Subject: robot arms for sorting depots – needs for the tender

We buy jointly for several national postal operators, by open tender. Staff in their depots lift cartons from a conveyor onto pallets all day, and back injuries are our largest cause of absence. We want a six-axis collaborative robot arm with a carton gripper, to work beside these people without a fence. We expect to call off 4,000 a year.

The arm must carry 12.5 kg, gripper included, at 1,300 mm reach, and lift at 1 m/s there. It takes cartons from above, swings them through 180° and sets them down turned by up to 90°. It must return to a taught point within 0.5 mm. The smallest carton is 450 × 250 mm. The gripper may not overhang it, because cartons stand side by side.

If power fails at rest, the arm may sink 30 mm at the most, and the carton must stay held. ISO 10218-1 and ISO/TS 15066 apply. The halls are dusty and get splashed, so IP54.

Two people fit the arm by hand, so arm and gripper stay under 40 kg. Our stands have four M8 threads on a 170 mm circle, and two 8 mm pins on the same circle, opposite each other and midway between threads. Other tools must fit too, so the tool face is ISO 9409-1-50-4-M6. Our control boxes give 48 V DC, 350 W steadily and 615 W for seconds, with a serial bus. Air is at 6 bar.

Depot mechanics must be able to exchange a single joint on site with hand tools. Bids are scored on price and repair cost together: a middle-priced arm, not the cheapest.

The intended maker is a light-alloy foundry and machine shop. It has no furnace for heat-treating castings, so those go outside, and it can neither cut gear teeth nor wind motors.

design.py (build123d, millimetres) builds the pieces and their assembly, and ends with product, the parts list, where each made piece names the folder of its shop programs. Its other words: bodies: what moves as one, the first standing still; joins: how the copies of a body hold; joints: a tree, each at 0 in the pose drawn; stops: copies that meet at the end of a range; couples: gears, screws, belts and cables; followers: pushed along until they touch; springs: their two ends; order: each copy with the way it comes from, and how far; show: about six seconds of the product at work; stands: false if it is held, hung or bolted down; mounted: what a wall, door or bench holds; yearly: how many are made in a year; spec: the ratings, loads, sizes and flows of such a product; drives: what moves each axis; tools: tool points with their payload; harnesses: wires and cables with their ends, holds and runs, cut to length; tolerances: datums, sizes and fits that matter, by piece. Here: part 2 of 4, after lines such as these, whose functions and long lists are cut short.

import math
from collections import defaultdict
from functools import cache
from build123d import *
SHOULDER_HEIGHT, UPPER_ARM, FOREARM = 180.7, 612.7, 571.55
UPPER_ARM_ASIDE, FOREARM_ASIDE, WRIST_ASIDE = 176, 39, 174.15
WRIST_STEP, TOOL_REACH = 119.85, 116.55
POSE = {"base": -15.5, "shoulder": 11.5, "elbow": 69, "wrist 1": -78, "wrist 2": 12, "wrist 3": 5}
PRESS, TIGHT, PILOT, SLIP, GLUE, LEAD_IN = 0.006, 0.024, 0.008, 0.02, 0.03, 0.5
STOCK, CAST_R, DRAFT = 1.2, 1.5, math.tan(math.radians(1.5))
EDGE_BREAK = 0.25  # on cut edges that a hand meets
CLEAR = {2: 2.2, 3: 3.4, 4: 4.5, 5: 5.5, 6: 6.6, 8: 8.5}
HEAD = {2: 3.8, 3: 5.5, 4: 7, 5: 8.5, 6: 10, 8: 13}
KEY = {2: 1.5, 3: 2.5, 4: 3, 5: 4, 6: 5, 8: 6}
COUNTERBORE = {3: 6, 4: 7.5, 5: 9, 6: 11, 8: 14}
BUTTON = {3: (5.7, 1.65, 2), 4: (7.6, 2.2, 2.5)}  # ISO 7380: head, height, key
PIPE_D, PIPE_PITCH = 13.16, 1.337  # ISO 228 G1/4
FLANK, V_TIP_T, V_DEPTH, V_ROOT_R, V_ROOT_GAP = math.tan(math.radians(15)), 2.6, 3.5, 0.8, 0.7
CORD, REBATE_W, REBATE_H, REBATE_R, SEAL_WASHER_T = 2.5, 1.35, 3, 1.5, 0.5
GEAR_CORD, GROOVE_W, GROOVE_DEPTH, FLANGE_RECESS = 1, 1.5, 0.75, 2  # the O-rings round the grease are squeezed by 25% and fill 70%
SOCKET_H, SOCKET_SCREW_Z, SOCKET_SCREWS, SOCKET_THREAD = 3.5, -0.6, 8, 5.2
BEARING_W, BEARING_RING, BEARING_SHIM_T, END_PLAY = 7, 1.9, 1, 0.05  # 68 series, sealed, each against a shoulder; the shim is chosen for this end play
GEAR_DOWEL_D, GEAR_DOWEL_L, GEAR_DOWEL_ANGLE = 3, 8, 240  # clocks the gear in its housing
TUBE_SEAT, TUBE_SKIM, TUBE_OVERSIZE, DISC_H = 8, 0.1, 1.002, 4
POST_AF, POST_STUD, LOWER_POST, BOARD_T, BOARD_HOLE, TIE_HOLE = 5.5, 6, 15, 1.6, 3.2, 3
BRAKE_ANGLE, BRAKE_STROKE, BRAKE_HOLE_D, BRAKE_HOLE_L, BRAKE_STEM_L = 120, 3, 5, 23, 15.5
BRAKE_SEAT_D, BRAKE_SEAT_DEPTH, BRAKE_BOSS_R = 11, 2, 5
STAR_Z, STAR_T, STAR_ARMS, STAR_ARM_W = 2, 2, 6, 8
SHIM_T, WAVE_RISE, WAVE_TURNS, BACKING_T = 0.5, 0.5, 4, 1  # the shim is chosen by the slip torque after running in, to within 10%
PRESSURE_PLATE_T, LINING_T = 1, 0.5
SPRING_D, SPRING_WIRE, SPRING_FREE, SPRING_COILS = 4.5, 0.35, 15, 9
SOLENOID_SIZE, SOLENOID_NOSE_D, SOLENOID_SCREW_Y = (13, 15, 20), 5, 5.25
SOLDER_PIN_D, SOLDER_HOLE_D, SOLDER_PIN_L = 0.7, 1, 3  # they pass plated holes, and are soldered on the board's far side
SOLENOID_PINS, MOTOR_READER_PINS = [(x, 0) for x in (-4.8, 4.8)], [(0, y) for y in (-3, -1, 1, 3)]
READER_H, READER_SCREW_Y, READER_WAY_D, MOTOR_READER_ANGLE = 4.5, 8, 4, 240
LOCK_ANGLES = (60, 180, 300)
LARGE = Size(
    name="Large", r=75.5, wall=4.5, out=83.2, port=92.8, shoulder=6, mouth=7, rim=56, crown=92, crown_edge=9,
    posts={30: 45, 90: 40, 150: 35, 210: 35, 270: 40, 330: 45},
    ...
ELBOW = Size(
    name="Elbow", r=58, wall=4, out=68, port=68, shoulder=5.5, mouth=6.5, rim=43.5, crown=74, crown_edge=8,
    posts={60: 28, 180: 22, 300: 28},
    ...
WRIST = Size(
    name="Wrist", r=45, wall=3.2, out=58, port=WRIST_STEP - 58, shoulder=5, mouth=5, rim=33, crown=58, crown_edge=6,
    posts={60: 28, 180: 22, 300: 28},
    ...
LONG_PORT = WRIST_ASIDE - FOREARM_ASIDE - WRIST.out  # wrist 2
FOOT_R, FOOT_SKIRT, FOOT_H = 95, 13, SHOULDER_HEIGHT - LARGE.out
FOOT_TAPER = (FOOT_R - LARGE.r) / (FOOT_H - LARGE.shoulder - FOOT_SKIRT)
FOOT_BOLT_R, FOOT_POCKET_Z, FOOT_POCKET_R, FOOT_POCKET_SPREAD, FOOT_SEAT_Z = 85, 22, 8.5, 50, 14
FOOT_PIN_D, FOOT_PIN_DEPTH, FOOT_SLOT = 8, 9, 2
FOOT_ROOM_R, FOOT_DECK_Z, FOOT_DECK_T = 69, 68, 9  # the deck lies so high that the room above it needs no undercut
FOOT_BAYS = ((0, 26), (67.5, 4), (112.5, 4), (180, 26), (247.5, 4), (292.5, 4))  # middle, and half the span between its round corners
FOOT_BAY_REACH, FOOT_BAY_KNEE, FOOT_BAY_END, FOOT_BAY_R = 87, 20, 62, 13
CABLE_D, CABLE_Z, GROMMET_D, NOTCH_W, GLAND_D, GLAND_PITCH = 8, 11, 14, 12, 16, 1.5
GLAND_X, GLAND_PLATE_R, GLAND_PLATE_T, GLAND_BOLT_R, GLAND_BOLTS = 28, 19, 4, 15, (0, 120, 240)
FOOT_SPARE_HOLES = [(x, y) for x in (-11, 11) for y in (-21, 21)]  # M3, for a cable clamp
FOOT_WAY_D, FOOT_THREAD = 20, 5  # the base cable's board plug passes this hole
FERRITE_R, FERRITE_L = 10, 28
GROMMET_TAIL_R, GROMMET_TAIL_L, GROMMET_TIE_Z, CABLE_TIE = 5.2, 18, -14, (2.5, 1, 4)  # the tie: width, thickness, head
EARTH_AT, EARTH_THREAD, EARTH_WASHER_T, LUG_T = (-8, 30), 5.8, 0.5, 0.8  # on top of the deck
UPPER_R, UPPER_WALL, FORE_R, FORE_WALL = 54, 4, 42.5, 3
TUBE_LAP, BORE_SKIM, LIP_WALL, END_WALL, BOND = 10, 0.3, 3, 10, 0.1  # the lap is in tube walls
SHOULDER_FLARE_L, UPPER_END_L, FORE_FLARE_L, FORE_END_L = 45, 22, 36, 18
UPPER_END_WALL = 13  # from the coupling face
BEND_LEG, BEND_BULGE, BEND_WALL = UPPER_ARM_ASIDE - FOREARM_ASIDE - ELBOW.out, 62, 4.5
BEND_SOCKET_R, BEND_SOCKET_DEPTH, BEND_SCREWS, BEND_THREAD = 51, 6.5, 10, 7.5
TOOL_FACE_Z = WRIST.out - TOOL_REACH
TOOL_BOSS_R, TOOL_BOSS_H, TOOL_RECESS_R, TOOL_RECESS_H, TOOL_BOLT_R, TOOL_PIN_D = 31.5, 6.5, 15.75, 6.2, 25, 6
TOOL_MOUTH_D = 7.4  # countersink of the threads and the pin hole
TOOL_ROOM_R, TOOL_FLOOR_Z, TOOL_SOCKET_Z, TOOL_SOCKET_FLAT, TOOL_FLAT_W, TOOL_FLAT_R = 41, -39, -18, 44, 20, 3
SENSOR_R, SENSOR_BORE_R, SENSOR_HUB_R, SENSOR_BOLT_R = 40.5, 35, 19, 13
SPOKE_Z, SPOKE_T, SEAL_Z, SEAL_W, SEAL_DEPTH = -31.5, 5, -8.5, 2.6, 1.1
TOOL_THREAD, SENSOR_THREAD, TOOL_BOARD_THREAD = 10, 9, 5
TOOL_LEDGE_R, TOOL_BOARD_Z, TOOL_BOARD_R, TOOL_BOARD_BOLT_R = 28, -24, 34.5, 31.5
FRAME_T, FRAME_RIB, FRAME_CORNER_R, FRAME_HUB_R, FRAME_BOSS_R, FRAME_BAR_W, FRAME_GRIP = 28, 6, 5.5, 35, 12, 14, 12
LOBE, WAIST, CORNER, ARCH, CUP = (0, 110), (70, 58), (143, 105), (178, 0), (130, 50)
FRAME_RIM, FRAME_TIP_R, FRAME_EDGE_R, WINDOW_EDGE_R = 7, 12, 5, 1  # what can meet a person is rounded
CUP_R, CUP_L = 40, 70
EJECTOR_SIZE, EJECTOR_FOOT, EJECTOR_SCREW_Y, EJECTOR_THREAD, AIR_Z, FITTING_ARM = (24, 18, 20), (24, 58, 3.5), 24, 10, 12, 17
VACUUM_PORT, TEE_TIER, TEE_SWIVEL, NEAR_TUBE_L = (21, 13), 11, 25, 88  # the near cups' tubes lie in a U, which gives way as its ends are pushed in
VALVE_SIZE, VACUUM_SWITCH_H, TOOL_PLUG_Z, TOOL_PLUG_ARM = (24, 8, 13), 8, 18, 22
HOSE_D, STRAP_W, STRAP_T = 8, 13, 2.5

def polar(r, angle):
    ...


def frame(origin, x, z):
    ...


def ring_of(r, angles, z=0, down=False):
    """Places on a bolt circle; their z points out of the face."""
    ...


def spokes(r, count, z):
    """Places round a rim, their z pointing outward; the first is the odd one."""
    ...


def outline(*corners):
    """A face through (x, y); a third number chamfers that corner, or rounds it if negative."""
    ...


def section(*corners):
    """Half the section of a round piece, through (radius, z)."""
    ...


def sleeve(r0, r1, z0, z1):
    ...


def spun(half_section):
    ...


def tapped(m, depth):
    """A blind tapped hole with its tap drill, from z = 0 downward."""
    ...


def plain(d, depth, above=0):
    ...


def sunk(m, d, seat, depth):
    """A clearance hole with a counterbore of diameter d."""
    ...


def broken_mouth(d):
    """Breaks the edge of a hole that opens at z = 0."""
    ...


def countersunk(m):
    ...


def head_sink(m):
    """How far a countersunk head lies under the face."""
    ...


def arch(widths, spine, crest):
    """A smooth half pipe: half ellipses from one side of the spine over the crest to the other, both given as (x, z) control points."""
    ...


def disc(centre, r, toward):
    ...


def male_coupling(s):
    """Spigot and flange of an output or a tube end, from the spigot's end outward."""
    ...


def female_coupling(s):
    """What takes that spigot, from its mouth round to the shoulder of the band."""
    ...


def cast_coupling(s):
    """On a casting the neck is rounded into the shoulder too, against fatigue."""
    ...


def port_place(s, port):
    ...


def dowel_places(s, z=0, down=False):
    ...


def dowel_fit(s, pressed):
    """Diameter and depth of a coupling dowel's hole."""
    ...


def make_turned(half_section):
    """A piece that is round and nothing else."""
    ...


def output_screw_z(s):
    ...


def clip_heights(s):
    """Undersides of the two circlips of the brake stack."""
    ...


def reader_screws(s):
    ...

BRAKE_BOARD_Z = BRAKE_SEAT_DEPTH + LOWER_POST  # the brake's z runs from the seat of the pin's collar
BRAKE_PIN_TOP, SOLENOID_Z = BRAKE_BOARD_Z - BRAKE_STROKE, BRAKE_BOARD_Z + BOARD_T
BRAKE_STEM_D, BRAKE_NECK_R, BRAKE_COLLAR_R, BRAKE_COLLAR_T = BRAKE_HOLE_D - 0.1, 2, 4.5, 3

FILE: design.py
CORE_R, CORE_Z, CORE_L, ROD_R, TAIL_R, TAIL_PROUD = 3, SOLENOID_Z + 5, 11, 1.25, 2.5, 2


def brake_pin_section(stock=0):
    stem = BRAKE_STEM_D / 2 + stock
    return section((0, -BRAKE_STEM_L), (stem, -BRAKE_STEM_L, 0.3 + stock), (stem, 0), (BRAKE_COLLAR_R, 0), (BRAKE_COLLAR_R, BRAKE_COLLAR_T),
                   (BRAKE_NECK_R, BRAKE_COLLAR_T), (BRAKE_NECK_R, BRAKE_PIN_TOP), (0, BRAKE_PIN_TOP))


def make_brake_pin():
    """The housing alone guides it and takes the star's push; the solenoid's plunger only bears on its end."""
    return make_turned(brake_pin_section())


def make_brake_spring():
    return make_turned(sleeve(SPRING_D / 2 - SPRING_WIRE, SPRING_D / 2, 0, BRAKE_HOLE_L - BRAKE_STEM_L))


def make_solenoid():
    """Stands on the board, its nose and the coil's two pins through it."""
    seat, end, top = SOLENOID_Z, CORE_Z + CORE_L + BRAKE_STROKE, SOLENOID_Z + SOLENOID_SIZE[2]
    with BuildPart() as part:
        with Locations((0, 0, seat)):
            Box(*SOLENOID_SIZE, align=(Align.CENTER, Align.CENTER, Align.MIN))
        fillet(part.edges().filter_by(Axis.Z), 2)
        revolve(sleeve(0, SOLENOID_NOSE_D / 2, BRAKE_BOARD_Z, seat), Axis.Z)
        for r, z0, z1 in ((ROD_R, 0, CORE_Z), (CORE_R, CORE_Z, end), (TAIL_R, end, top)):
            revolve(sleeve(0, r + 0.1, z0, z1), Axis.Z, mode=Mode.SUBTRACT)
        with Locations((0, SOLENOID_SCREW_Y, seat), (0, -SOLENOID_SCREW_Y, seat)):
            add(plain(2, 0, 5), mode=Mode.SUBTRACT)
        with Locations((0, 0, seat)), Locations(*SOLENOID_PINS):
            add(plain(SOLDER_PIN_D, SOLDER_PIN_L))
    return part.part


def make_plunger():
    """Its tail stands proud of the solenoid, so that a finger frees the brake in service."""
    tail = SOLENOID_Z + SOLENOID_SIZE[2] + TAIL_PROUD
    return make_turned(section((0, BRAKE_PIN_TOP), (ROD_R, BRAKE_PIN_TOP, 0.3), (ROD_R, CORE_Z), (CORE_R, CORE_Z), (CORE_R, CORE_Z + CORE_L), (TAIL_R, CORE_Z + CORE_L), (TAIL_R, tail, -1), (0, tail)))


def make_encoder_disc(s):
    """A light press fit against the shaft's shoulder, which sets the reader's gap; a puller grips under its rim."""
    top, hub = s.shaft_top, s.hub_r + 2.5
    return make_turned(section((s.disc_r, top - DISC_H), (hub, top - DISC_H), (hub, top - 2), (s.hub_r + 8, top - 2), (s.hub_r + 8, top), (s.disc_r, top)))


def make_motor_reader():
    with BuildPart() as part:
        Box(5, 8, 2.4, align=(Align.CENTER, Align.CENTER, Align.MAX))
        with Locations(*MOTOR_READER_PINS):
            add(plain(SOLDER_PIN_D, 0, SOLDER_PIN_L))
    return part.part


def motor_reader_place(s):
    return Rot(0, 0, MOTOR_READER_ANGLE) * Pos(s.hub_r + 5, 0)


def sockets(s):
    """Where the sockets stand on a joint's board, and the hole for the port link's tie."""
    return {"shaft": s.shaft_socket, "port": (s.board_flat - 11, -17), "motor": s.motor_socket, "reader": (s.board_flat - 6, 0), "tie": (s.board_flat - 3.5, -9)}


def make_joint_board(s):
    with BuildPart() as part:
        with BuildSketch():
            Circle(s.board_r)
            with Locations((s.board_flat, 0)):
                Rectangle(s.r, 2 * s.r, align=(Align.MIN, Align.CENTER), mode=Mode.SUBTRACT)  # the wires go down to the port here
            Circle(s.tube_r + 1.5, mode=Mode.SUBTRACT)
            with Locations(*ring_of(s.bolt_r, s.posts)):
                Circle(BOARD_HOLE / 2, mode=Mode.SUBTRACT)
            with PolarLocations(s.pin_r, 1, BRAKE_ANGLE):
                Circle(SOLENOID_NOSE_D / 2 + 0.1, mode=Mode.SUBTRACT)
                with Locations((0, SOLENOID_SCREW_Y), (0, -SOLENOID_SCREW_Y)):
                    Circle(CLEAR[2] / 2, mode=Mode.SUBTRACT)
                with Locations(*SOLENOID_PINS):
                    Circle(SOLDER_HOLE_D / 2, mode=Mode.SUBTRACT)
            with Locations(motor_reader_place(s)), Locations(*MOTOR_READER_PINS):
                Circle(SOLDER_HOLE_D / 2, mode=Mode.SUBTRACT)
            with Locations(sockets(s)["tie"]):
                Circle(TIE_HOLE / 2, mode=Mode.SUBTRACT)
            if s is LARGE:
                with Locations(sockets(s)["motor"]), Locations((2.3, 10.9), (2.3, -10.9)):
                    Circle(1.5, mode=Mode.SUBTRACT)  # pegs of the Mega-Fit header
        extrude(amount=BOARD_T)
    return part.part


# ---------------------------------------------------------------- foot

CABLE_EXIT = frame((-FOOT_R, 0, CABLE_Z), (0, 0, 1), (-1, 0, 0))
EARTH = Pos(*EARTH_AT, FOOT_DECK_Z + FOOT_DECK_T)


def foot_section():
    top = [(r, FOOT_H + z, *edge) for r, z, *edge in female_coupling(LARGE)]
    band, deck = FOOT_H - LARGE.shoulder, FOOT_DECK_Z + FOOT_DECK_T
    return section((0, FOOT_DECK_Z), (FOOT_ROOM_R, FOOT_DECK_Z, -5), (FOOT_ROOM_R, 0), (FOOT_R, 0, LEAD_IN), (FOOT_R, FOOT_SKIRT, -20), (LARGE.r, band), *top[::-1], (LARGE.pilot_r, deck), (0, deck))


def cone_r(z):
    return FOOT_R - (z - FOOT_SKIRT) * FOOT_TAPER


def foot_pocket():
    """The round-nosed V over a bolt that lies on +x."""
    apex = FOOT_BOLT_R - FOOT_POCKET_R / math.sin(math.radians(FOOT_POCKET_SPREAD))
    x, y = polar(60, FOOT_POCKET_SPREAD)
    return outline((apex, 0, -FOOT_POCKET_R), (apex + x, -y), (apex + x, y))


def bay_reach(z):
    """A bay's back wall stands upright as far as the knee, and then slopes into the hollow."""
    return FOOT_BAY_REACH - (FOOT_BAY_REACH - FOOT_ROOM_R) * max(z - FOOT_BAY_KNEE, 0) / (FOOT_BAY_END - FOOT_BAY_KNEE)


def bay_plan(half, z):
    """A bay on +x at that height, open toward the hollow."""
    r, centre = FOOT_BAY_R, Vector(bay_reach(z) - FOOT_BAY_R, 0, z)
    left = [(centre + p).rotate(Axis.Z, half) for p in ((-r, r), (0, r), polar(r, 45), (r, 0))]
    right = [Vector(p.X, -p.Y, z) for p in left]
    arcs = [Edge.make_three_point_arc(*run) for run in (right[1:], (right[3], (bay_reach(z), 0, z), left[3]), left[:0:-1])]
    return Face(Wire([*arcs, *Wire.make_polygon([left[1], left[0], *right[:2]], close=False).edges()]))


def foot_threads():
    return [*(Pos(GLAND_X, 0) * p for p in ring_of(GLAND_BOLT_R, GLAND_BOLTS, FOOT_DECK_Z, down=True)), *(Pos(x, y, FOOT_DECK_Z) * FLIP for x, y in FOOT_SPARE_HOLES)]


def make_foot():
    with BuildPart() as part:
        revolve(foot_section(), Axis.Z)
        for middle, half in FOOT_BAYS:
            loft([Rot(0, 0, middle) * bay_plan(half, z) for z in (0, FOOT_BAY_KNEE, FOOT_BAY_END + 1)], ruled=True, mode=Mode.SUBTRACT)
        extrude([Rot(0, 0, 45 + 90 * k) * Pos(0, 0, FOOT_POCKET_Z) * foot_pocket() for k in range(4)], FOOT_H, mode=Mode.SUBTRACT)
        chamfer(part.edges(Select.NEW).filter_by(GeomType.CIRCLE), EDGE_BREAK)  # the pockets' sills, and then their flanks
        chamfer(part.edges().filter_by(GeomType.HYPERBOLA).filter_by(lambda e: e.length > FOOT_POCKET_R), EDGE_BREAK)
        with Locations((0, 0, FOOT_POCKET_Z)), PolarLocations(FOOT_BOLT_R, 4, 45):
            add(sunk(8, COUNTERBORE[8], FOOT_POCKET_Z - FOOT_SEAT_Z, FOOT_POCKET_Z), mode=Mode.SUBTRACT)
            add(broken_mouth(COUNTERBORE[8]), mode=Mode.SUBTRACT)
        with BuildSketch():
            with Locations((0, FOOT_BOLT_R)):
                Circle(FOOT_PIN_D / 2)
            with Locations((0, -FOOT_BOLT_R)):
                SlotCenterToCenter(FOOT_SLOT, FOOT_PIN_D, rotation=90)
        extrude(amount=FOOT_PIN_DEPTH, mode=Mode.SUBTRACT)
        with Locations((-FOOT_R, 0, 0)):
            Box(24, NOTCH_W, 2 * CABLE_Z, mode=Mode.SUBTRACT)  # the cable is laid in here
        add(CABLE_EXIT * plain(GROMMET_D, 12), mode=Mode.SUBTRACT)
        chamfer([e for e in part.faces().sort_by(Axis.Z)[0].edges() if e.center().length < FOOT_R - 2 * LEAD_IN], EDGE_BREAK)
        with Locations(*dowel_places(LARGE, FOOT_H)):
            add(plain(*dowel_fit(LARGE, False)), mode=Mode.SUBTRACT)
        add(EARTH * tapped(4, EARTH_THREAD), mode=Mode.SUBTRACT)
        with Locations((GLAND_X, 0, FOOT_H)):
            Hole(FOOT_WAY_D / 2)
        with Locations(*foot_threads()):
            add(tapped(3, FOOT_THREAD), mode=Mode.SUBTRACT)
    return part.part


def gland_plate_section():
    return section((0, 0), (GLAND_PLATE_R, 0), (GLAND_PLATE_R, GLAND_PLATE_T, LEAD_IN), (0, GLAND_PLATE_T))


def make_gland_plate():
    """Comes on the base cable with its gland, and is bedded on sealant under the foot's deck."""
    with BuildPart() as part:
        revolve(gland_plate_section(), Axis.Z)
        Hole(GLAND_D / 2)
        with Locations(*ring_of(GLAND_BOLT_R, GLAND_BOLTS)):
            Hole(CLEAR[3] / 2)
    return part.part


def make_gland():
    with BuildPart() as part:
        revolve(section((0, -8), (GLAND_D / 2, -8), (GLAND_D / 2, 0), (7.6, 0), (7.6, 19), (9.4, 19), (7.6, 25), (0, 25)), Axis.Z)
        for z, h in ((0, 3.5), (5.5, 13.5)):
            with BuildSketch(Plane.XY.offset(z)):
                RegularPolygon(9.5, 6, major_radius=False)
            extrude(amount=h)
        Hole(CABLE_D / 2)
    return part.part


def make_foot_grommet():
    """Its tail, inside the foot, is tied down on the cable."""
    r = GROMMET_D / 2
    return make_turned(section((CABLE_D / 2, -GROMMET_TAIL_L), (GROMMET_TAIL_R, -GROMMET_TAIL_L), (GROMMET_TAIL_R, -10.5), (r + 1.5, -10.5), (r + 1.5, -8.5), (r, -8.5), (r, 0),
                               (r + 2, 0), (r + 2, 3, -1), (r - 1, 3), (r - 2, 10), (CABLE_D / 2, 10)))


def make_grommet_tie():
    w, t, head = CABLE_TIE
    with BuildPart() as part:
        Cylinder(GROMMET_TAIL_R + t, w)
        with Locations((0, GROMMET_TAIL_R + head / 2)):
            Box(head, head, head)
        Hole(GROMMET_TAIL_R)
    return part.part


def make_ferrite():
    """A split core in a hinged case, with its seam and four catch windows."""
    with BuildPart() as part:
        revolve(section((CABLE_D / 2, 0), (FERRITE_R, 0, -1.5), (FERRITE_R, FERRITE_L, -1.5), (CABLE_D / 2, FERRITE_L)), Axis.Z)
        with Locations((0, 0, FERRITE_L / 2)), PolarLocations(FERRITE_R, 2):
            Box(1.6, 0.5, FERRITE_L, mode=Mode.SUBTRACT)
        with Locations((0, 0, 0.25 * FERRITE_L), (0, 0, 0.75 * FERRITE_L)), PolarLocations(FERRITE_R, 2, 150, 120):
            Box(2.4, 3.5, 2.5, mode=Mode.SUBTRACT)
    return part.part


BASE_PLUG_L = 72


def make_base_plug():
    """M23 cable plug; the cable enters at z = 0."""
    with BuildPart() as part:
        revolve(section((0, 0), (9, 0, 1), (9, 12), (12.5, 12, 1), (12.5, 48), (13.5, 48), (13.5, BASE_PLUG_L, 1), (11, BASE_PLUG_L), (11, BASE_PLUG_L - 12), (0, BASE_PLUG_L - 12)), Axis.Z)
        with BuildSketch(Plane.XY.offset(3)):
            RegularPolygon(11, 6, major_radius=False)
        extrude(amount=8)
        with Locations((0, 0, 60)), PolarLocations(14, 12):
            Box(2, 2.5, 16, mode=Mode.SUBTRACT)
        with Locations((0, 0, BASE_PLUG_L - 8)), PolarLocations(5.5, 6):
            Cylinder(1, 8)
    return part.part


# ---------------------------------------------------------------- tubes and elbow bend

UPPER_TUBE_L = UPPER_ARM - LARGE.port - ELBOW.port - SHOULDER_FLARE_L - UPPER_END_L - 2 * BOND  # a line of glue shows at each end of both tubes
FORE_TUBE_L = FOREARM - BEND_LEG - WRIST.port - FORE_FLARE_L - FORE_END_L - 2 * BOND


def tube_section(r, wall, length):
    """The bore is skimmed true where the ends are bonded in."""
    seat, lap = r - wall + BORE_SKIM, TUBE_LAP * wall + 1
    return section((seat, 0, LEAD_IN), (r, 0), (r, length), (seat, length, LEAD_IN), (seat, length - lap), (r - wall, length - lap - 1), (r - wall, lap + 1), (seat, lap))


def make_upper_tube():
    return make_turned(tube_section(UPPER_R, UPPER_WALL, UPPER_TUBE_L))


def make_forearm_tube():
    return make_turned(tube_section(FORE_R, FORE_WALL, FORE_TUBE_L))


def flare(s, r, wall, cone, length):
    """From the band up a cone to the tube, and the lip that is bonded into it."""
    lap, end = r - wall + BORE_SKIM - BOND, length + TUBE_LAP * wall
    return [(s.r, s.mouth), (s.r, s.mouth + 3, -4), (r, s.mouth + 3 + cone, -8), (r, length), (lap, length), (lap, end, 0.8), (r - wall - LIP_WALL, end)]


def clamped_end_section(s, cone, length, end_wall=END_WALL, neck_round=0):
    bore = s.pilot_r - 4
    return section((bore, s.spigot_z, LEAD_IN), *male_coupling(s), (s.v_r - V_DEPTH, s.mouth, -neck_round), *flare(s, UPPER_R, UPPER_WALL, cone, length),
                   (UPPER_R - UPPER_WALL - LIP_WALL, end_wall, -3), (bore, end_wall, LEAD_IN))


def shoulder_flare_section():
    return clamped_end_section(LARGE, 24, SHOULDER_FLARE_L)


def upper_end_section():
    """The neck is narrower than the tube, so the arm bends the wall between them: it is thick, and the neck is rounded into it."""
    return clamped_end_section(ELBOW, 8, UPPER_END_L, UPPER_END_WALL, V_ROOT_R)


def make_clamped_end(s, half_section):
    with BuildPart() as part:
        revolve(half_section, Axis.Z)
        with Locations(*dowel_places(s, down=True)):
            add(plain(*dowel_fit(s, True)), mode=Mode.SUBTRACT)
    return part.part


def make_shoulder_flare():
    return make_clamped_end(LARGE, shoulder_flare_section())


def make_upper_tube_end():
    return make_clamped_end(ELBOW, upper_end_section())


def forearm_flare_section():
    spigot = BEND_SOCKET_R - SLIP
    return section((FORE_R - FORE_WALL - LIP_WALL, -BEND_SOCKET_DEPTH, LEAD_IN), (spigot, -BEND_SOCKET_DEPTH, LEAD_IN), (spigot, ELBOW.mouth), *flare(ELBOW, FORE_R, FORE_WALL, 19, FORE_FLARE_L))


def make_forearm_flare():
    with BuildPart() as part:
        revolve(forearm_flare_section(), Axis.Z)
        with Locations(*spokes(BEND_SOCKET_R, BEND_SCREWS, 0)):
            add(tapped(4, BEND_THREAD), mode=Mode.SUBTRACT)
    return part.part


TIE_MOUNT_SIZE, TIE_MOUNT_R = (4, 8, 12), FORE_R - FORE_WALL - LIP_WALL


def make_tie_mount():
    """Bedded in the flare's bore, its bridge toward -x."""
    with BuildPart() as part:
        Box(*TIE_MOUNT_SIZE, align=(Align.MAX, Align.CENTER, Align.CENTER))
        with Locations((-TIE_MOUNT_R, 0, 0)):
            Cylinder(TIE_MOUNT_R, TIE_MOUNT_SIZE[2], rotation=(0, 0, 180), mode=Mode.INTERSECT)
        with Locations((-TIE_MOUNT_SIZE[0] / 2, 0, 0)):
            Box(1.8, TIE_MOUNT_SIZE[1], 4, mode=Mode.SUBTRACT)
    return part.part


def forearm_end_section():
    s, bore = WRIST, WRIST.pilot_r - 8.5
    return section((bore, s.spigot_z, LEAD_IN), *male_coupling(s), (s.pilot_r - SLIP, s.mouth), *flare(s, FORE_R, FORE_WALL, 6, FORE_END_L), (FORE_R - FORE_WALL - LIP_WALL, 10.5), (bore, 4))


def make_forearm_end():
    with BuildPart() as part:
        revolve(forearm_end_section(), Axis.Z)
        with Locations(*spokes(WRIST.pilot_r, SOCKET_SCREWS, SOCKET_SCREW_Z)):
            add(tapped(3, SOCKET_THREAD), mode=Mode.SUBTRACT)
    return part.part


BEND_PORT = frame((BEND_LEG, 0, -BEND_LEG), (0, 0, -1), (1, 0, 0))
BEND_SOCKET_H = ELBOW.mouth - 0.3


def bend_skin(inset, behind=(0, 0)):
    """A quarter turn with a drawn-in back, from the elbow's output (-z) to the forearm (+x); with an inset, its hollow."""
    r, leg, bulge = ELBOW.r - inset, BEND_LEG, BEND_BULGE - inset
    z, x = -ELBOW.shoulder - behind[0], leg - ELBOW.shoulder - behind[1]
    widths = [r, r - 3, r - 3, r]
    spine = [(0, z), (0, -30), (leg - 30, -leg), (x, -leg)]
    back = [(-r, z), (-r + 2, -bulge), (leg - bulge, -leg - r + 2), (x, -leg - r)]
    gap = min(x - r, z + leg - r) / 2
    throat = [(r, z), (r, z - gap), (x - gap, r - leg), (x, r - leg)]
    return Solid(Shell([arch(widths, spine, back), arch(widths, spine, throat), disc((0, 0, z), r, (1, 0, 0)), disc((x, 0, -leg), r, (0, 0, 1))])).fix()


def bend_outside():
    s = ELBOW
    with BuildPart() as part:
        add(bend_skin(0))
        for place, r, h in ((Location(), s.v_r + STOCK + 0.3, STOCK), (BEND_PORT, s.r - 0.2, BEND_SOCKET_H + STOCK)):
            add(place * spun(section((0, -s.shoulder), (r, -s.shoulder), (r - 0.3, h), (0, h))))
    return part.part


BEND_BORE_R, BEND_END_WALL, BEND_FLANGE_WALL = BEND_SOCKET_R - 3, 5, 12  # behind the socket, and behind the clamp's neck
BEND_CORE_R = 3  # where the thin shell meets the flange's wall
BEND_SOCKET_BACK, BEND_FLANGE_BACK = -ELBOW.shoulder - BEND_END_WALL, -ELBOW.shoulder - BEND_FLANGE_WALL


def bend_room():
    deep = BEND_SOCKET_BACK
    with BuildPart() as part:
        add(bend_skin(BEND_WALL, (BEND_END_WALL, BEND_END_WALL)))
        split(bisect_by=Plane.XY.offset(BEND_FLANGE_BACK), keep=Keep.BOTTOM)
        fillet(part.edges().filter_by(Plane.XY).group_by(Axis.Z)[-1], BEND_CORE_R)
        revolve(sleeve(0, ELBOW.pilot_r - STOCK, BEND_FLANGE_BACK, STOCK), Axis.Z)
        add(BEND_PORT * spun(section((0, deep), (BEND_BORE_R - STOCK, deep), (BEND_BORE_R - STOCK, STOCK - BEND_SOCKET_DEPTH), (BEND_SOCKET_R - STOCK, STOCK - BEND_SOCKET_DEPTH),
                                     (BEND_SOCKET_R - STOCK, BEND_SOCKET_H + STOCK), (0, BEND_SOCKET_H + STOCK))))
    return part.part


def bend_socket():
    s = ELBOW
    return [(BEND_BORE_R, -BEND_SOCKET_DEPTH), (BEND_SOCKET_R, -BEND_SOCKET_DEPTH), (BEND_SOCKET_R, BEND_SOCKET_H, LEAD_IN), (s.band_r, BEND_SOCKET_H), (s.band_r, -s.shoulder)]


def make_elbow_bend():
    s = ELBOW
    beyond = [(s.r + 1, -s.shoulder), (s.r + 1, 9), (0, 9)]
    with BuildPart() as part:
        add(bend_outside())
        add(bend_room(), mode=Mode.SUBTRACT)
        revolve(section((0, BEND_FLANGE_BACK), (s.pilot_r, BEND_FLANGE_BACK), *cast_coupling(s), *beyond), Axis.Z, mode=Mode.SUBTRACT)
        with Locations(*dowel_places(s)):
            add(plain(*dowel_fit(s, False)), mode=Mode.SUBTRACT)
        with Locations(BEND_PORT):
            add(spun(section((0, BEND_SOCKET_BACK), (BEND_BORE_R, BEND_SOCKET_BACK), *bend_socket(), *beyond)), mode=Mode.SUBTRACT)
            with Locations(*spokes(s.band_r, BEND_SCREWS, 0)):
                add(countersunk(4), mode=Mode.SUBTRACT)
    return part.part


# ---------------------------------------------------------------- tool flange

SENSOR_BOLTS, TOOL_BOLTS, TOOL_BOARD_BOLTS = (0, 90, 180, 270), (45, 135, 225, 315), (0, 120, 240)
TOOL_SOCKET = frame((-TOOL_SOCKET_FLAT, 0, TOOL_SOCKET_Z), (0, 0, 1), (-1, 0, 0))
SENSOR_DOWELS, SENSOR_DOWEL_L = (135, 315), 12  # they carry the torque of wrist 3 into the flange
SENSOR_WAY_D, SENSOR_WINDOW_SPAN, TOOL_LEAD_X = 10, 22, -10
TOOL_TIE_X, TOOL_TIE_Y = 11, 3
FOIL_T, FOIL_TAIL, FOIL_TAB, TAIL_SLOT = 0.3, (10, 10), (8, 2, 1.2), (12, 3)  # the foil's flat tail rises through a slot in the board


def sensor_section():
    groove = [(SENSOR_R, SEAL_Z + SEAL_W / 2), (SENSOR_R - SEAL_DEPTH, SEAL_Z + SEAL_W / 2), (SENSOR_R - SEAL_DEPTH, SEAL_Z - SEAL_W / 2), (SENSOR_R, SEAL_Z - SEAL_W / 2)]
    under = SPOKE_Z - SPOKE_T
    return section((0, SPOKE_Z), (TOOL_LEDGE_R, SPOKE_Z), (TOOL_LEDGE_R, TOOL_BOARD_Z), (SENSOR_BORE_R, TOOL_BOARD_Z), (SENSOR_BORE_R, WRIST.spigot_z), *female_coupling(WRIST),
                   (SENSOR_R, -WRIST.shoulder), *groove, (SENSOR_R, under, 1), (SENSOR_HUB_R - SLIP, under), (SENSOR_HUB_R - SLIP, TOOL_FLOOR_Z - 1, LEAD_IN), (0, TOOL_FLOOR_Z - 1))


def sensor_windows():
    """Centre lines and width of the four slots that leave the measuring beams."""
    r = (SENSOR_HUB_R + TOOL_LEDGE_R) / 2
    return [(r, a - SENSOR_WINDOW_SPAN, a + SENSOR_WINDOW_SPAN) for a in TOOL_BOLTS], TOOL_LEDGE_R - SENSOR_HUB_R - 1


def make_sensor_body():
    """Socket, ring and hub of the force sensor; the tool hangs on its four beams alone."""
    arcs, width = sensor_windows()
    with BuildPart() as part:
        revolve(sensor_section(), Axis.Z)
        with BuildSketch(Plane.XY.offset(SPOKE_Z)):
            for r, first, last in arcs:
                SlotArc(Edge.make_three_point_arc(polar(r, first), polar(r, (first + last) / 2), polar(r, last)), width)
            with Locations(*ring_of(SENSOR_BOLT_R, SENSOR_BOLTS)):
                Circle(CLEAR[5] / 2)
            with Locations(*ring_of(SENSOR_BOLT_R, SENSOR_DOWELS)):
                Circle(TOOL_PIN_D / 2 + SLIP)
        extrude(amount=TOOL_FLOOR_Z, mode=Mode.SUBTRACT)
        with Locations(*spokes(WRIST.band_r, SOCKET_SCREWS, SOCKET_SCREW_Z)):
            add(countersunk(3), mode=Mode.SUBTRACT)
        with Locations(*ring_of(TOOL_BOARD_BOLT_R, TOOL_BOARD_BOLTS, TOOL_BOARD_Z)):
            add(tapped(2, TOOL_BOARD_THREAD), mode=Mode.SUBTRACT)
        with Locations(TOOL_SOCKET * Pos(1, 0, 0)):
            add(plain(SENSOR_WAY_D, 11), mode=Mode.SUBTRACT)
    return part.part


def tool_flange_section():
    back, front = -WRIST.shoulder - 0.3, TOOL_FACE_Z + TOOL_BOSS_H
    return section((0, TOOL_FACE_Z + TOOL_RECESS_H), (TOOL_RECESS_R, TOOL_FACE_Z + TOOL_RECESS_H), (TOOL_RECESS_R, TOOL_FACE_Z, 0.8), (TOOL_BOSS_R, TOOL_FACE_Z, 0.8), (TOOL_BOSS_R, front),
                   (WRIST.r, front, 3), (WRIST.r, back, EDGE_BREAK), (TOOL_ROOM_R, back, 1), (TOOL_ROOM_R, TOOL_FLOOR_Z), (SENSOR_HUB_R, TOOL_FLOOR_Z), (SENSOR_HUB_R, TOOL_FLOOR_Z - 1), (0, TOOL_FLOOR_Z - 1))


def make_tool_flange():
    with BuildPart() as part:
        revolve(tool_flange_section(), Axis.Z)
        with Locations(*ring_of(TOOL_BOLT_R, TOOL_BOLTS, TOOL_FACE_Z, down=True)):
            add(tapped(6, TOOL_THREAD), mode=Mode.SUBTRACT)
        with Locations(*ring_of(TOOL_BOLT_R, [180], TOOL_FACE_Z, down=True)):
            add(plain(TOOL_PIN_D, TOOL_RECESS_H), mode=Mode.SUBTRACT)
        with Locations(*ring_of(TOOL_BOLT_R, [*TOOL_BOLTS, 180], TOOL_FACE_Z)):
            Cone(TOOL_MOUTH_D / 2, 0, TOOL_MOUTH_D / 2, align=(Align.CENTER, Align.CENTER, Align.MIN), mode=Mode.SUBTRACT)
        with Locations(*ring_of(SENSOR_BOLT_R, SENSOR_BOLTS, TOOL_FLOOR_Z - 1)):
            add(tapped(5, SENSOR_THREAD), mode=Mode.SUBTRACT)
        with Locations(*ring_of(SENSOR_BOLT_R, SENSOR_DOWELS, TOOL_FLOOR_Z - 1)):
            add(plain(TOOL_PIN_D - 2 * PRESS, SENSOR_DOWEL_L / 2), mode=Mode.SUBTRACT)
        with BuildSketch(Plane.XZ), Locations((-TOOL_SOCKET_FLAT, TOOL_SOCKET_Z)):
            RectangleRounded(TOOL_FLAT_W, TOOL_FLAT_W, TOOL_FLAT_R, align=(Align.MAX, Align.CENTER))  # the socket's flat blends out at both ends
        extrude(amount=WRIST.r / 2, both=True, mode=Mode.SUBTRACT)
        add(TOOL_SOCKET * plain(8, 4), mode=Mode.SUBTRACT)  # M8 x 0.5
    return part.part


def make_tool_seal():
    with BuildPart() as part:
        Torus((SENSOR_R - SEAL_DEPTH + TOOL_ROOM_R) / 2, 1)
    return part.part

def make_gauge_foil():
    """Strain gauge bridges for the four beams on one foil, with the stiffened root of its tail."""
    with BuildPart() as part:
        with BuildSketch():
            Circle(SENSOR_HUB_R)
            with PolarLocations(0, 2, angular_range=180):
                Rectangle(2 * TOOL_LEDGE_R - 2, 5)
            with Locations(*ring_of(SENSOR_BOLT_R, SENSOR_BOLTS)):
                Circle(4.6, mode=Mode.SUBTRACT)
        extrude(amount=FOIL_T)
        with Locations(FOIL_TAIL):
            Box(*FOIL_TAB, align=(Align.CENTER, Align.CENTER, Align.MIN))
    return part.part


def make_tool_board():
    with BuildPart() as part:
        with BuildSketch():
            Circle(TOOL_BOARD_R)
            with Locations(*ring_of(TOOL_BOARD_BOLT_R, TOOL_BOARD_BOLTS)):
                Circle(CLEAR[2] / 2, mode=Mode.SUBTRACT)
            with Locations((TOOL_TIE_X, TOOL_TIE_Y), (TOOL_TIE_X, -TOOL_TIE_Y)):
                Circle(TIE_HOLE / 2, mode=Mode.SUBTRACT)
            with Locations(FOIL_TAIL):
                SlotOverall(*TAIL_SLOT, mode=Mode.SUBTRACT)
        extrude(amount=BOARD_T)
    return part.part


def make_tool_socket():
    """IEC 61076-2-104 M8, eight pins."""
    with BuildPart() as part:
        revolve(section((0, -3), (4, -3), (4, 0), (5, 0), (5, 2, 0.4), (4, 2), (4, 9, 0.4), (3, 9), (3, 3), (0, 3)), Axis.Z)
        with Locations((0, 0, 5.5), *ring_of(2, [360 * k / 7 for k in range(7)], 5.5)):
            Cylinder(0.3, 5)
    return part.part


TOOL_PLUG_EXIT = frame((0, TOOL_PLUG_ARM, TOOL_PLUG_Z), (1, 0, 0), (0, 1, 0))


def make_tool_plug():
    """Angled M8 plug of the valve's lead, on the tool socket."""
    with BuildPart() as part:
        revolve(section((4, 2.5), (5, 2.5, 0.3), (5, 11), (4.5, 11), (4.5, TOOL_PLUG_Z + 5, -1), (0, TOOL_PLUG_Z + 5), (0, 9), (4, 9)), Axis.Z)
        add(TOOL_PLUG_EXIT * plain(7, TOOL_PLUG_ARM))
    return part.part


# ---------------------------------------------------------------- gripper

QUADRANTS = ((1, 1), (1, -1), (-1, 1), (-1, -1))
CUPS = [(a * CUP[0], b * CUP[1]) for a, b in QUADRANTS]


def cell(nodes, a=1, b=1):
    """The wire round a cell between ribs; a run through ARCH is the arched end."""
    points = [Vector(a * x, b * y) for x, y in nodes]
    edges, k = [], 0
    while k < len(points):
        arched = abs(points[(k + 1) % len(points)].X) == ARCH[0]
        run = [points[(k + i) % len(points)] for i in range(2 + arched)]
        edges.append(Edge.make_three_point_arc(*run) if arched else Edge.make_line(*run))
        k += 1 + arched
    return Wire(edges)


def across(node):
    return node[0], -node[1]


def frame_outline():
    half = [LOBE, WAIST, CORNER, ARCH, across(CORNER), across(WAIST)]
    face = Face(cell(half + [(-x, -y) for x, y in half]).offset_2d(FRAME_RIM - FRAME_RIB / 2, kind=Kind.INTERSECTION))
    for (x, y), r in ((WAIST, 20), (CORNER, FRAME_TIP_R), (LOBE, FRAME_TIP_R)):
        face = face.fillet_2d(r, [face.vertices().sort_by_distance((*node, 0))[0] for node in sorted({(a * x, b * y) for a, b in QUADRANTS})])
    return face


@cache
def frame_windows():
    other = (-WAIST[0], WAIST[1])
    cells = [*(cell(nodes, a, b) for nodes in ([WAIST, CUP, CORNER], [(0, 0), (CUP[0], 0), CUP, WAIST]) for a, b in QUADRANTS),
             *(cell(nodes, 1, b) for nodes in ([LOBE, other, WAIST], [(0, 0), WAIST, other]) for b in (1, -1)),
             *(cell([CUP, across(CUP), across(CORNER), ARCH, CORNER], a) for a in (1, -1))]
    with BuildSketch() as sketch:
        for wire in cells:
            add(Face(wire.offset_2d(-FRAME_RIB / 2)))
        Circle(FRAME_HUB_R, mode=Mode.SUBTRACT)
        with Locations((CUP[0], 0), (-CUP[0], 0)):
            Rectangle(FRAME_BAR_W, 2 * CUP[1], mode=Mode.SUBTRACT)
        with Locations(*CUPS):
            Circle(FRAME_BOSS_R, mode=Mode.SUBTRACT)
    return [Face(face.outer_wire().offset_2d(-FRAME_CORNER_R).offset_2d(FRAME_CORNER_R)) for face in sketch.faces()]


def frame_mouths(screw_d):
    """x, y and diameter of the hub's holes, on the face where the screws' are so wide."""
    return [(0, 0, 2 * TOOL_RECESS_R - 4), (-TOOL_BOLT_R, 0, TOOL_PIN_D), *((*polar(TOOL_BOLT_R, a), screw_d) for a in TOOL_BOLTS)]


def make_gripper_frame():
    with BuildPart() as part:
        extrude(frame_outline(), FRAME_T, dir=(0, 0, 1))
        for window in frame_windows():
            extrude(window, FRAME_T, dir=(0, 0, 1), mode=Mode.SUBTRACT)
        fillet([e for face in part.faces().filter_by(Axis.Z) for e in face.outer_wire().edges()], FRAME_EDGE_R)
        fillet([e for face in part.faces().filter_by(Axis.Z) for window in face.inner_wires() for e in window.edges()], WINDOW_EDGE_R)
        Hole(TOOL_RECESS_R - 2)
        with Locations(*CUPS):
            Hole(PIPE_D / 2)
        with Locations(*ring_of(TOOL_BOLT_R, TOOL_BOLTS, FRAME_T)):
            add(sunk(6, COUNTERBORE[6], FRAME_T - FRAME_GRIP, FRAME_T), mode=Mode.SUBTRACT)
        with Locations((-TOOL_BOLT_R, 0, 0)):
            Hole(TOOL_PIN_D / 2 - PRESS)
        for face, screw_d in ((Pos(0, 0, FRAME_T), COUNTERBORE[6]), (FLIP, CLEAR[6])):
            add([face * Pos(x, y) * broken_mouth(d) for x, y, d in frame_mouths(screw_d)], mode=Mode.SUBTRACT)
        with Locations(*(Pos(CUP[0], y) * Rot(180, 0, 0) for y in (EJECTOR_SCREW_Y, -EJECTOR_SCREW_Y))):
            add(tapped(4, EJECTOR_THREAD), mode=Mode.SUBTRACT)
    return part.part


def gripper_pilot_section():
    shank, head = TOOL_RECESS_R - 2 + 0.02, TOOL_RECESS_R - SLIP
    return section((10, -5), (head, -5, LEAD_IN), (head, 0), (shank - 0.4, 0), (shank - 0.4, 1.5), (shank, 1.5), (shank, 8, LEAD_IN), (10, 8))


def make_gripper_pilot():
    return make_turned(gripper_pilot_section())


def make_suction_cup():
    """Two and a half bellows on a G1/4 nipple."""
    folds = [(CUP_R, 16), (CUP_R - 12, 28), (CUP_R + 1, 40), (CUP_R - 12, 53)]
    outer = [(r + 2, z, -4.5 if r >= CUP_R else -2) for r, z in folds]
    inner = [(r - 1.5, z, -2 if r >= CUP_R else -4.5) for r, z in folds[::-1]]
    return make_turned(section((3, -9), (PIPE_D / 2, -9), (PIPE_D / 2, 0), (11, 0), (11, 4), (CUP_R - 12, 4), *outer, (CUP_R, CUP_L - 5, -5), (CUP_R, CUP_L), (CUP_R - 2, CUP_L),
                               (CUP_R - 2.5, CUP_L - 4), *inner, (CUP_R - 13, 7), (3, 7)))


def outlet(angle, tier=0):
    """The mouth of a fitting's port."""
    return Rot(0, 0, angle) * frame((FITTING_ARM, 0, AIR_Z + tier * TEE_TIER), (0, 0, 1), (1, 0, 0))


def push_in_port(length):
    """A port for 6 mm tube behind its release collar, from the mouth downward."""
    return spun(section((0, 0), (5, 0, 0.3), (5, -1.2), (4, -1.2), (4, -2.4), (5, -2.4), (5, -length), (0, -length)))


def make_cup_fitting(ports):
    """G1/4 push-in fitting for 6 mm tube, with a port at each of these angles; they swivel, one above the other."""
    top = AIR_Z + TEE_TIER * (len(ports) - 1)
    with BuildPart() as part:
        revolve(section((0, -8), (PIPE_D / 2, -8), (PIPE_D / 2, 0), (7.5, 0), (7.5, top + 7, -1.5), (0, top + 7)), Axis.Z)
        with BuildSketch():
            RegularPolygon(8.5, 6, major_radius=False)
        extrude(amount=5)
        with Locations(*(outlet(a, tier) for tier, a in enumerate(ports))):
            add(push_in_port(FITTING_ARM - 5.2))
            add(plain(4, FITTING_ARM - 2.2), mode=Mode.SUBTRACT)
        add(plain(7, 8, top + 3), mode=Mode.SUBTRACT)
    return part.part


INLET_NECK, INLET_ARM, INLET_SLANT, INLET_SWIVEL = 9, 16, 45, -25  # it leans toward the wrist, so that the hose can wind round it
INLET_KNEE = Pos(EJECTOR_SIZE[0] / 2 + INLET_NECK, 0, AIR_Z)
EJECTOR_INLET = INLET_KNEE * Rot(INLET_SWIVEL, 0, 0) * Rot(0, INLET_SLANT, 0) * Pos(0, 0, INLET_ARM)
VACUUM_PORTS = [frame((VACUUM_PORT[0], side * VACUUM_PORT[1], AIR_Z), (0, 0, 1), (1, 0, 0)) for side in (1, -1)]


def make_ejector():
    """Air enters from +x, vacuum leaves by an elbow at each side, exhaust toward -x. On top stand the supply valve, the blow-off valve and the vacuum switch.
    A non-return valve keeps the vacuum when air or power fails; only a blow-off pulse lets the carton go."""
    with BuildPart() as part:
        Box(*EJECTOR_FOOT, align=(Align.CENTER, Align.CENTER, Align.MIN))
        fillet(part.edges().filter_by(Axis.Z), 3)
        Box(*EJECTOR_SIZE, align=(Align.CENTER, Align.CENTER, Align.MIN))
        with Locations((0, 0, EJECTOR_SIZE[2])), GridLocations(0, VALVE_SIZE[1] + 1, 1, 2):
            Box(*VALVE_SIZE, align=(Align.CENTER, Align.CENTER, Align.MIN))
        with Locations((0, 0, EJECTOR_SIZE[2] + VALVE_SIZE[2])):
            Box(*EJECTOR_SIZE[:2], VACUUM_SWITCH_H, align=(Align.CENTER, Align.CENTER, Align.MIN))
        with Locations(Pos(0, 0, AIR_Z) * Rot(90, 0, 0)):
            Cylinder(5.5, 2 * VACUUM_PORT[1] + 12)
        add([port * push_in_port(VACUUM_PORT[0]) for port in VACUUM_PORTS])
        add([Pos(0, 0, AIR_Z) * Rot(90, 0, 0) * plain(5, VACUUM_PORT[1] + 3, VACUUM_PORT[1] + 3), *(port * plain(4, VACUUM_PORT[0]) for port in VACUUM_PORTS)], mode=Mode.SUBTRACT)
        add([INLET_KNEE * Rot(0, 90, 0) * plain(15, INLET_NECK, 6), EJECTOR_INLET * plain(13, INLET_ARM)])
        add([INLET_KNEE * Rot(0, 90, 0) * plain(6, EJECTOR_SIZE[0], 3), EJECTOR_INLET * plain(5, INLET_ARM)], mode=Mode.SUBTRACT)
        with Locations((0, EJECTOR_SCREW_Y, 0), (0, -EJECTOR_SCREW_Y, 0)):
            Hole(CLEAR[4] / 2)
        add(frame((-EJECTOR_SIZE[0] / 2, 0, AIR_Z), (0, 0, 1), (-1, 0, 0)) * plain(10, 10.5), mode=Mode.SUBTRACT)
    return part.part


def make_silencer():
    return make_turned(section((3, -6), (5, -6), (5, 0), (8, 0), (8, 5), (7, 5), (5.5, 34, -2), (0, 34), (0, 30), (3, 30)))


def make_strap(r):
    """Hook-and-loop strap with its buckle, and an eye for the hose on +x."""
    eye = r + STRAP_T + HOSE_D / 2
    with BuildPart() as part:
        with BuildSketch():
            Circle(r + STRAP_T)
            with Locations((eye, 0)):
                Circle(HOSE_D / 2 + STRAP_T - 0.5)
                Circle(HOSE_D / 2, mode=Mode.SUBTRACT)
        extrude(amount=STRAP_W / 2, both=True)
        with PolarLocations(r + 2, 1, 60):
            Box(7, 20, STRAP_W + 5)
        Hole(r)
    return part.part


# ---------------------------------------------------------------- standard parts

def make_screw(m, length, head, key):
    top = max(z for _, z, *_ in head)
    with BuildPart() as part:
        revolve(section((0, -length), (m / 2, -length, 0.12 * m), *head, (0, top)), Axis.Z)
        with BuildSketch(Plane.XY.offset(top)):
            RegularPolygon(key / 2, 6, major_radius=False)
        extrude(amount=-0.6 * key, mode=Mode.SUBTRACT)
    return part.part


def make_cap_screw(m, length):
    return make_screw(m, length, [(m / 2, 0), (HEAD[m] / 2, 0), (HEAD[m] / 2, m, 0.1 * m)], KEY[m])


def make_button_screw(m, length):
    d, h, key = BUTTON[m]
    return make_screw(m, length, [(m / 2, 0), (d / 2, 0), (d / 2, h, -0.85 * h)], key)


def make_countersunk_screw(m, length):
    return make_screw(m, length, [(m / 2, -0.62 * m), (1.12 * m, 0)], BUTTON[m][2])


def make_seal_washer():
    return make_turned(sleeve(1.6, 3.5, 0, SEAL_WASHER_T))


def make_earth_washer():
    """Its teeth bite through the foot's anodising; they are left out."""
    return make_turned(sleeve(2.15, 4, 0, EARTH_WASHER_T))


def make_dowel(d, length):
    return make_turned(section((0, 0), (d / 2, 0, 0.1 * d), (d / 2, length, 0.1 * d), (0, length)))


def make_post(length):
    with BuildPart() as part:
        with BuildSketch():
            RegularPolygon(POST_AF / 2, 6, major_radius=False)
        extrude(amount=length)
        add(plain(3, POST_STUD))
        add(Pos(0, 0, length) * plain(3, POST_STUD + 1), mode=Mode.SUBTRACT)
    return part.part


# ---------------------------------------------------------------- where the links and joints stand

SHOULDER = Pos(0, 0, SHOULDER_HEIGHT) * Rot(0, 0, POSE["base"])
UPPER = SHOULDER * Rot(0, POSE["shoulder"], 0)
FORE = UPPER * Pos(0, 0, UPPER_ARM) * Rot(0, POSE["elbow"], 0)
WRIST_1 = FORE * Pos(0, WRIST_ASIDE, FOREARM) * Rot(0, POSE["wrist 1"], 0)
WRIST_2 = WRIST_1 * Pos(0, 0, WRIST_STEP) * Rot(0, 0, POSE["wrist 2"])
GRIPPER = WRIST_2 * frame((TOOL_REACH, 0, 0), (0, -1, 0), (1, 0, 0)) * Rot(0, 0, POSE["wrist 3"])
FLIP = Rot(180, 0, 0)
X, Y, Z = Vector(1, 0, 0), Vector(0, 1, 0), Vector(0, 0, 1)


class Drive:
    """One joint: its housing belongs to one link, its output to the neighbour."""

    def __init__(j, name, size, place, link, neighbour, speed, rated, peak, port=None):
        j.name, j.size, j.place, j.link, j.neighbour, j.speed, j.rated, j.peak = name, size, place, link, neighbour, speed, rated, peak
        j.housing = f"{size.name} housing" if port is None else "Long wrist housing"
        j.port = place * port_place(size, port or size.port)
        j.rotor, j.star, j.release, j.pin, j.copy = f"{name} motor", f"{name} brake slip", f"{name} brake", f"{name} brake pin", {}


# Speed, then torques. Rated: the motor's, through the gear at 75%. Peak: what the gear bears over and over; the motor gives more.
J1 = Drive("base", LARGE, SHOULDER * frame((0, 0, -LARGE.out), Y, Z), "shoulder link", "foot", 120, 330, 433)
J2 = Drive("shoulder", LARGE, UPPER * frame((0, LARGE.port, 0), Z, Y), "upper arm", "shoulder link", 120, 330, 433)
J3 = Drive("elbow", ELBOW, UPPER * frame((0, UPPER_ARM_ASIDE - ELBOW.out, UPPER_ARM), -Z, Y), "upper arm", "forearm", 180, 150, 204)
J4 = Drive("wrist 1", WRIST, FORE * frame((0, FOREARM_ASIDE + WRIST.out, FOREARM), -Z, -Y), "forearm", "wrist 1 link", 180, 50, 70)
J5 = Drive("wrist 2", WRIST, WRIST_1 * frame((0, 0, WRIST.out), -Y, -Z), "wrist 1 link", "wrist 2 link", 180, 50, 70, LONG_PORT)
J6 = Drive("wrist 3", WRIST, WRIST_2 * frame((WRIST.out, 0, 0), -Z, -X), "wrist 2 link", "tool", 180, 50, 70)
DRIVES = J1, J2, J3, J4, J5, J6
J1.output, J2.output, J4.output, J5.output = Pos(0, 0, FOOT_H), J1.port, J5.port, J6.port
J3.output = FORE * frame((0, UPPER_ARM_ASIDE - ELBOW.out, 0), Z, Y)
J6.output = GRIPPER * Pos(0, 0, TOOL_FACE_Z) * FLIP
FOREARM_ROOT = J3.output * BEND_PORT
TIE_MOUNT = FOREARM_ROOT * Pos(TIE_MOUNT_R, 0, 3)

PLACES, BODIES, JOINS, ORDER = defaultdict(list), defaultdict(list, foot=[]), [], []


def point(place, x=0, y=0, z=0):
    return [round(v, 4) for v in (place * Pos(x, y, z)).position]


def way(place, direction=Z):
    return [round(v, 7) for v in ((place * Pos(direction)).position - place.position).normalized()]


def put(piece, body, *places):
    """Places copies of a piece on a body, and gives their names."""
    names = [f"{piece}-{len(PLACES[piece]) + k + 1}" for k in range(len(places))]
    PLACES[piece] += places
    BODIES[body] += names
    return names


def step(copies, place=None, side=Z, travel=40):
    return {"put": copies} if place is None else {"put": copies, "from": way(place, side), "travel": travel}


def group(name, *steps):
    ORDER.append({"group": name, "steps": list(steps)})
    return [f"@{name}"]


def join(a, b, how):
    JOINS.append([a[0], b[0], how])


def screws_each(piece, body, places, travel=30):
    """Screws that each go in along an axis of their own."""
    return [step(put(piece, body, p), p, Z, travel) for p in places]


def coupling_dowels(s, body, place, piece):
    """Pressed into a coupling's face by half their length."""
    dowels = put(s.dowel, body, *(place * p for p in dowel_places(s, -s.dowel_l / 2)))
    for dowel in dowels:
        join([dowel], piece, "press")
    return dowels


def build_joint(j):
    """Places all that one joint holds, and gives it as a group that is ready to couple."""
    s, at, out = j.size, j.place, j.output

    def own(piece, body, *places):
        j.copy[piece] = put(f"{s.name} {piece}", body, *places)
        return j.copy[piece]

    def above(copies, travel=s.out + s.crown):
        return step(copies, at, Z, travel)

    def below(copies, travel=60):
        return step(copies, at, -Z, travel)

    # input shaft with its cam and bearings
    shaft, cam = own("input shaft", j.rotor, at), own("wave generator", j.rotor, at)
    front, rear = (own("ball bearing inner", j.rotor, at * Pos(0, 0, z)) + own("ball bearing outer", body, at * Pos(0, 0, z)) for z, body in ((s.front_z, j.neighbour), (s.rear_z, j.link)))
    for seated in (cam, front, rear):
        join(seated, shaft, "press")
    spindle = group(f"{j.name} shaft", step(shaft), below(cam), below(front), above(rear))

    # gear
    outer, inner = own("roller bearing outer", j.link, at), own("roller bearing inner", j.neighbour, out)
    seal, toothed, track = own("gear seal", j.link, at), own("toothed ring", j.neighbour, out), own("output track", j.neighbour, out)
    flange, tube = own("output flange", j.neighbour, out), own("wire tube", j.neighbour, out)
    plate, rotor = own("end plate", j.link, at), own("rotor", j.rotor, at)
    flexspline = own("flexspline", j.link, at)
    dowels = coupling_dowels(s, j.neighbour, out, flange) if s.v_r else []
    clocking = put("Gear dowel", j.link, at * Pos(*polar(s.bolt_r, GEAR_DOWEL_ANGLE), s.web_z + 0.5 - GEAR_DOWEL_L / 2))
    # glue is a retaining compound; between toothed ring and roller bearing, an anaerobic flange sealant
    for a, b, how in ((seal, outer, "press"), (track, toothed, "glue"), (toothed, inner, "glue"), (clocking, plate, "press"), (tube, flange, "press"), (rotor, shaft, "glue")):
        join(a, b, how)

    # five O-rings shut the grease in: on three bolted faces, inside their holes, and round both sealed ball bearings
    output = group(f"{j.name} output", step(flange), above(tube), *([below(dowels)] if dowels else []),
                   above(own("flange seal", j.neighbour, out * Pos(0, 0, s.flange_z + FLANGE_RECESS - GROOVE_DEPTH / 2))),
                   above(own("bearing seal", j.neighbour, out * Pos(0, 0, s.front_z + BEARING_W / 2))))
    hat = group(f"{j.name} flexspline", step(flexspline), below(own("rim seal", j.link, at * Pos(0, 0, s.hat_z + GROOVE_DEPTH / 2))))
    cover = group(f"{j.name} end plate", step(plate), below(own("rim seal", j.link, at * Pos(0, 0, s.plate_z + GROOVE_DEPTH / 2))),
                  below(own("bearing seal", j.link, at * Pos(0, 0, s.rear_z + BEARING_W / 2))))
    # the oval cam enters the flexspline at its open, toothed end, which alone can yield to it
    gear = group(
        f"{j.name} gear", step(outer + inner), above(hat), above(cover),
        above(put("Countersunk screw M3x16", j.link, *(at * p for p in ring_of(s.bolt_r, LOCK_ANGLES, s.web_z - head_sink(3))))),
        below(seal), below(toothed), below(track), below(own("output reader", j.link, at)),
        below(put("Screw M2x8", j.link, *(at * Pos(x, y, s.ring_z - READER_H) * FLIP for x, y in reader_screws(s)))),
        below(own("bearing shim", j.link, at * Pos(0, 0, s.rear_z + BEARING_W)), s.web_z + 10), below(spindle, s.board_top + 10), below(output, s.board_top + 10),
        below(put(f"Screw M{s.output_m}x{s.output_screw_l}", j.neighbour, *(out * p for p in ring_of(s.output_r, s.output_angles, output_screw_z(s), down=True)))),
        above(clocking), above(rotor))

    # brake pin, and the board with reader and solenoid; their pins are soldered last, so the screws don't strain them
    brake = at * Rot(0, 0, BRAKE_ANGLE) * Pos(s.pin_r, 0, s.deck_z - BRAKE_SEAT_DEPTH)
    board = own("board", j.link, at * Pos(0, 0, s.board_z))
    reader = put("Motor reader", j.link, at * Pos(0, 0, s.board_z) * motor_reader_place(s))
    j.solenoid, j.plunger, j.catch = put("Brake solenoid", j.link, brake), put("Brake plunger", j.release, brake), put("Brake pin", j.pin, brake)
    j.brake, j.spring = brake, put("Brake spring", j.link, brake * Pos(0, 0, -BRAKE_HOLE_L))
    join(reader, board, "solder")
    join(j.solenoid, board, "solder")
    electronics = group(
        f"{j.name} board", step(board), below(reader), above(j.solenoid + j.plunger),
        below(put("Screw M2x6", j.link, *(brake * Pos(0, y, BRAKE_BOARD_Z) * FLIP for y in (SOLENOID_SCREW_Y, -SOLENOID_SCREW_Y)))))

    # brake stack and encoder disc
    layers, z = [], clip_heights(s)[0]
    for piece, t in (("circlip", s.clip[1]), ("shim", SHIM_T), ("backing washer", BACKING_T), ("wave washer", s.wave_h), ("pressure plate", PRESSURE_PLATE_T), ("brake lining", LINING_T),
                     ("brake star", STAR_T), ("brake lining", LINING_T), ("pressure plate", PRESSURE_PLATE_T), ("circlip", s.clip[1])):
        layers.append(own(piece, j.star, at * Rot(0, 0, BRAKE_ANGLE) * Pos(0, 0, z)) if piece == "brake star" else own(piece, j.rotor, at * Pos(0, 0, z)))
        z += t
    lined = []
    for side, backing, lining in (("lower", *layers[4:6]), ("upper", layers[8], layers[7])):
        join(lining, backing, "glue")
        lined.append(group(f"{j.name} {side} pressure plate", step(backing), (above if side == "lower" else below)(lining, 20)))
    stack = [*layers[:4], lined[0], layers[6], lined[1], layers[9]]
    housing, stator, encoder = put(j.housing, j.link, at), own("stator", j.link, at), own("encoder disc", j.rotor, at)
    bush, wear = own("tube bush", j.neighbour, out), own("wear ring", j.link, at)
    j.copy["housing"] = housing
    for a, b, how in ((stack[0], shaft, "snap"), (stack[-1], shaft, "snap"), (stator, housing, "glue"), (encoder, shaft, "press"), (bush, tube, "press")):
        join(a, b, how)
    lower = put(f"Post {LOWER_POST}", j.link, *(at * p for p in ring_of(s.bolt_r, s.posts, s.deck_z)))
    upper = [name for angle, length in s.posts.items() for name in put(f"Post {length}", j.link, at * Pos(*polar(s.bolt_r, angle), s.board_top))]
    j.tie_post = upper[list(s.posts).index(s.tie_post)]
    return group(
        f"{j.name} joint", step(housing), below(stator, s.deck_z + 10), below(gear, s.board_top + 10),
        above(put(f"Screw M{s.gear_m}x{s.gear_screw_l}", j.link, *(at * p for p in ring_of(s.bolt_r, s.gear_angles, s.floor_z - 0.5)))),
        *map(above, stack), above(encoder), above(j.spring), above(j.catch), above(lower), above(electronics), above(upper), above(bush), below(wear))


def couple(s, place, body):
    """Closes a coupling: two clamp halves and their screws, or a circle of radial screws."""
    if not s.v_r:
        return screws_each("Countersunk screw M3x10", body, [place * p for p in spokes(s.band_r - head_sink(3), SOCKET_SCREWS, SOCKET_SCREW_Z)])
    sides = [place * Rot(0, 0, a) for a in (90, 270)]
    halves = [step(put(f"{s.name} clamp half", body, p), p, X, s.r + 10) for p in sides]
    return halves + screws_each(f"Screw M{s.clamp_m}x{s.clamp_screw_l}", body, [p * frame((s.clamp_seat, s.clamp_y, 0), Y, X) for p in sides], 60)


# foot
ORIGIN = Location()
GLAND_PLATE = Pos(GLAND_X, 0, FOOT_DECK_Z) * FLIP
GLAND = GLAND_PLATE * Pos(0, 0, GLAND_PLATE_T) * Rot(0, 0, 30)
FERRITE = frame((-24, 0, CABLE_Z), Z, -X)
BASE_PLUG = frame((-290, -110, 13.5), Z, -Y)
foot, gland = put("Foot", "foot", ORIGIN), put("Cable gland", "foot", GLAND)
foot_grommet, ferrite, base_plug = put("Foot grommet", "foot", CABLE_EXIT), put("Ferrite", "foot", FERRITE), put("Base plug", "foot", BASE_PLUG)
grommet_tie = put("Grommet tie", "foot", CABLE_EXIT * Pos(0, 0, GROMMET_TIE_Z))
earth_washer, earth_screw = put("Earth washer", "foot", EARTH), put("Screw M4x6", "foot", EARTH * Pos(0, 0, EARTH_WASHER_T + LUG_T))
join(foot_grommet, foot, "snap")
join(grommet_tie, foot_grommet, "tie")
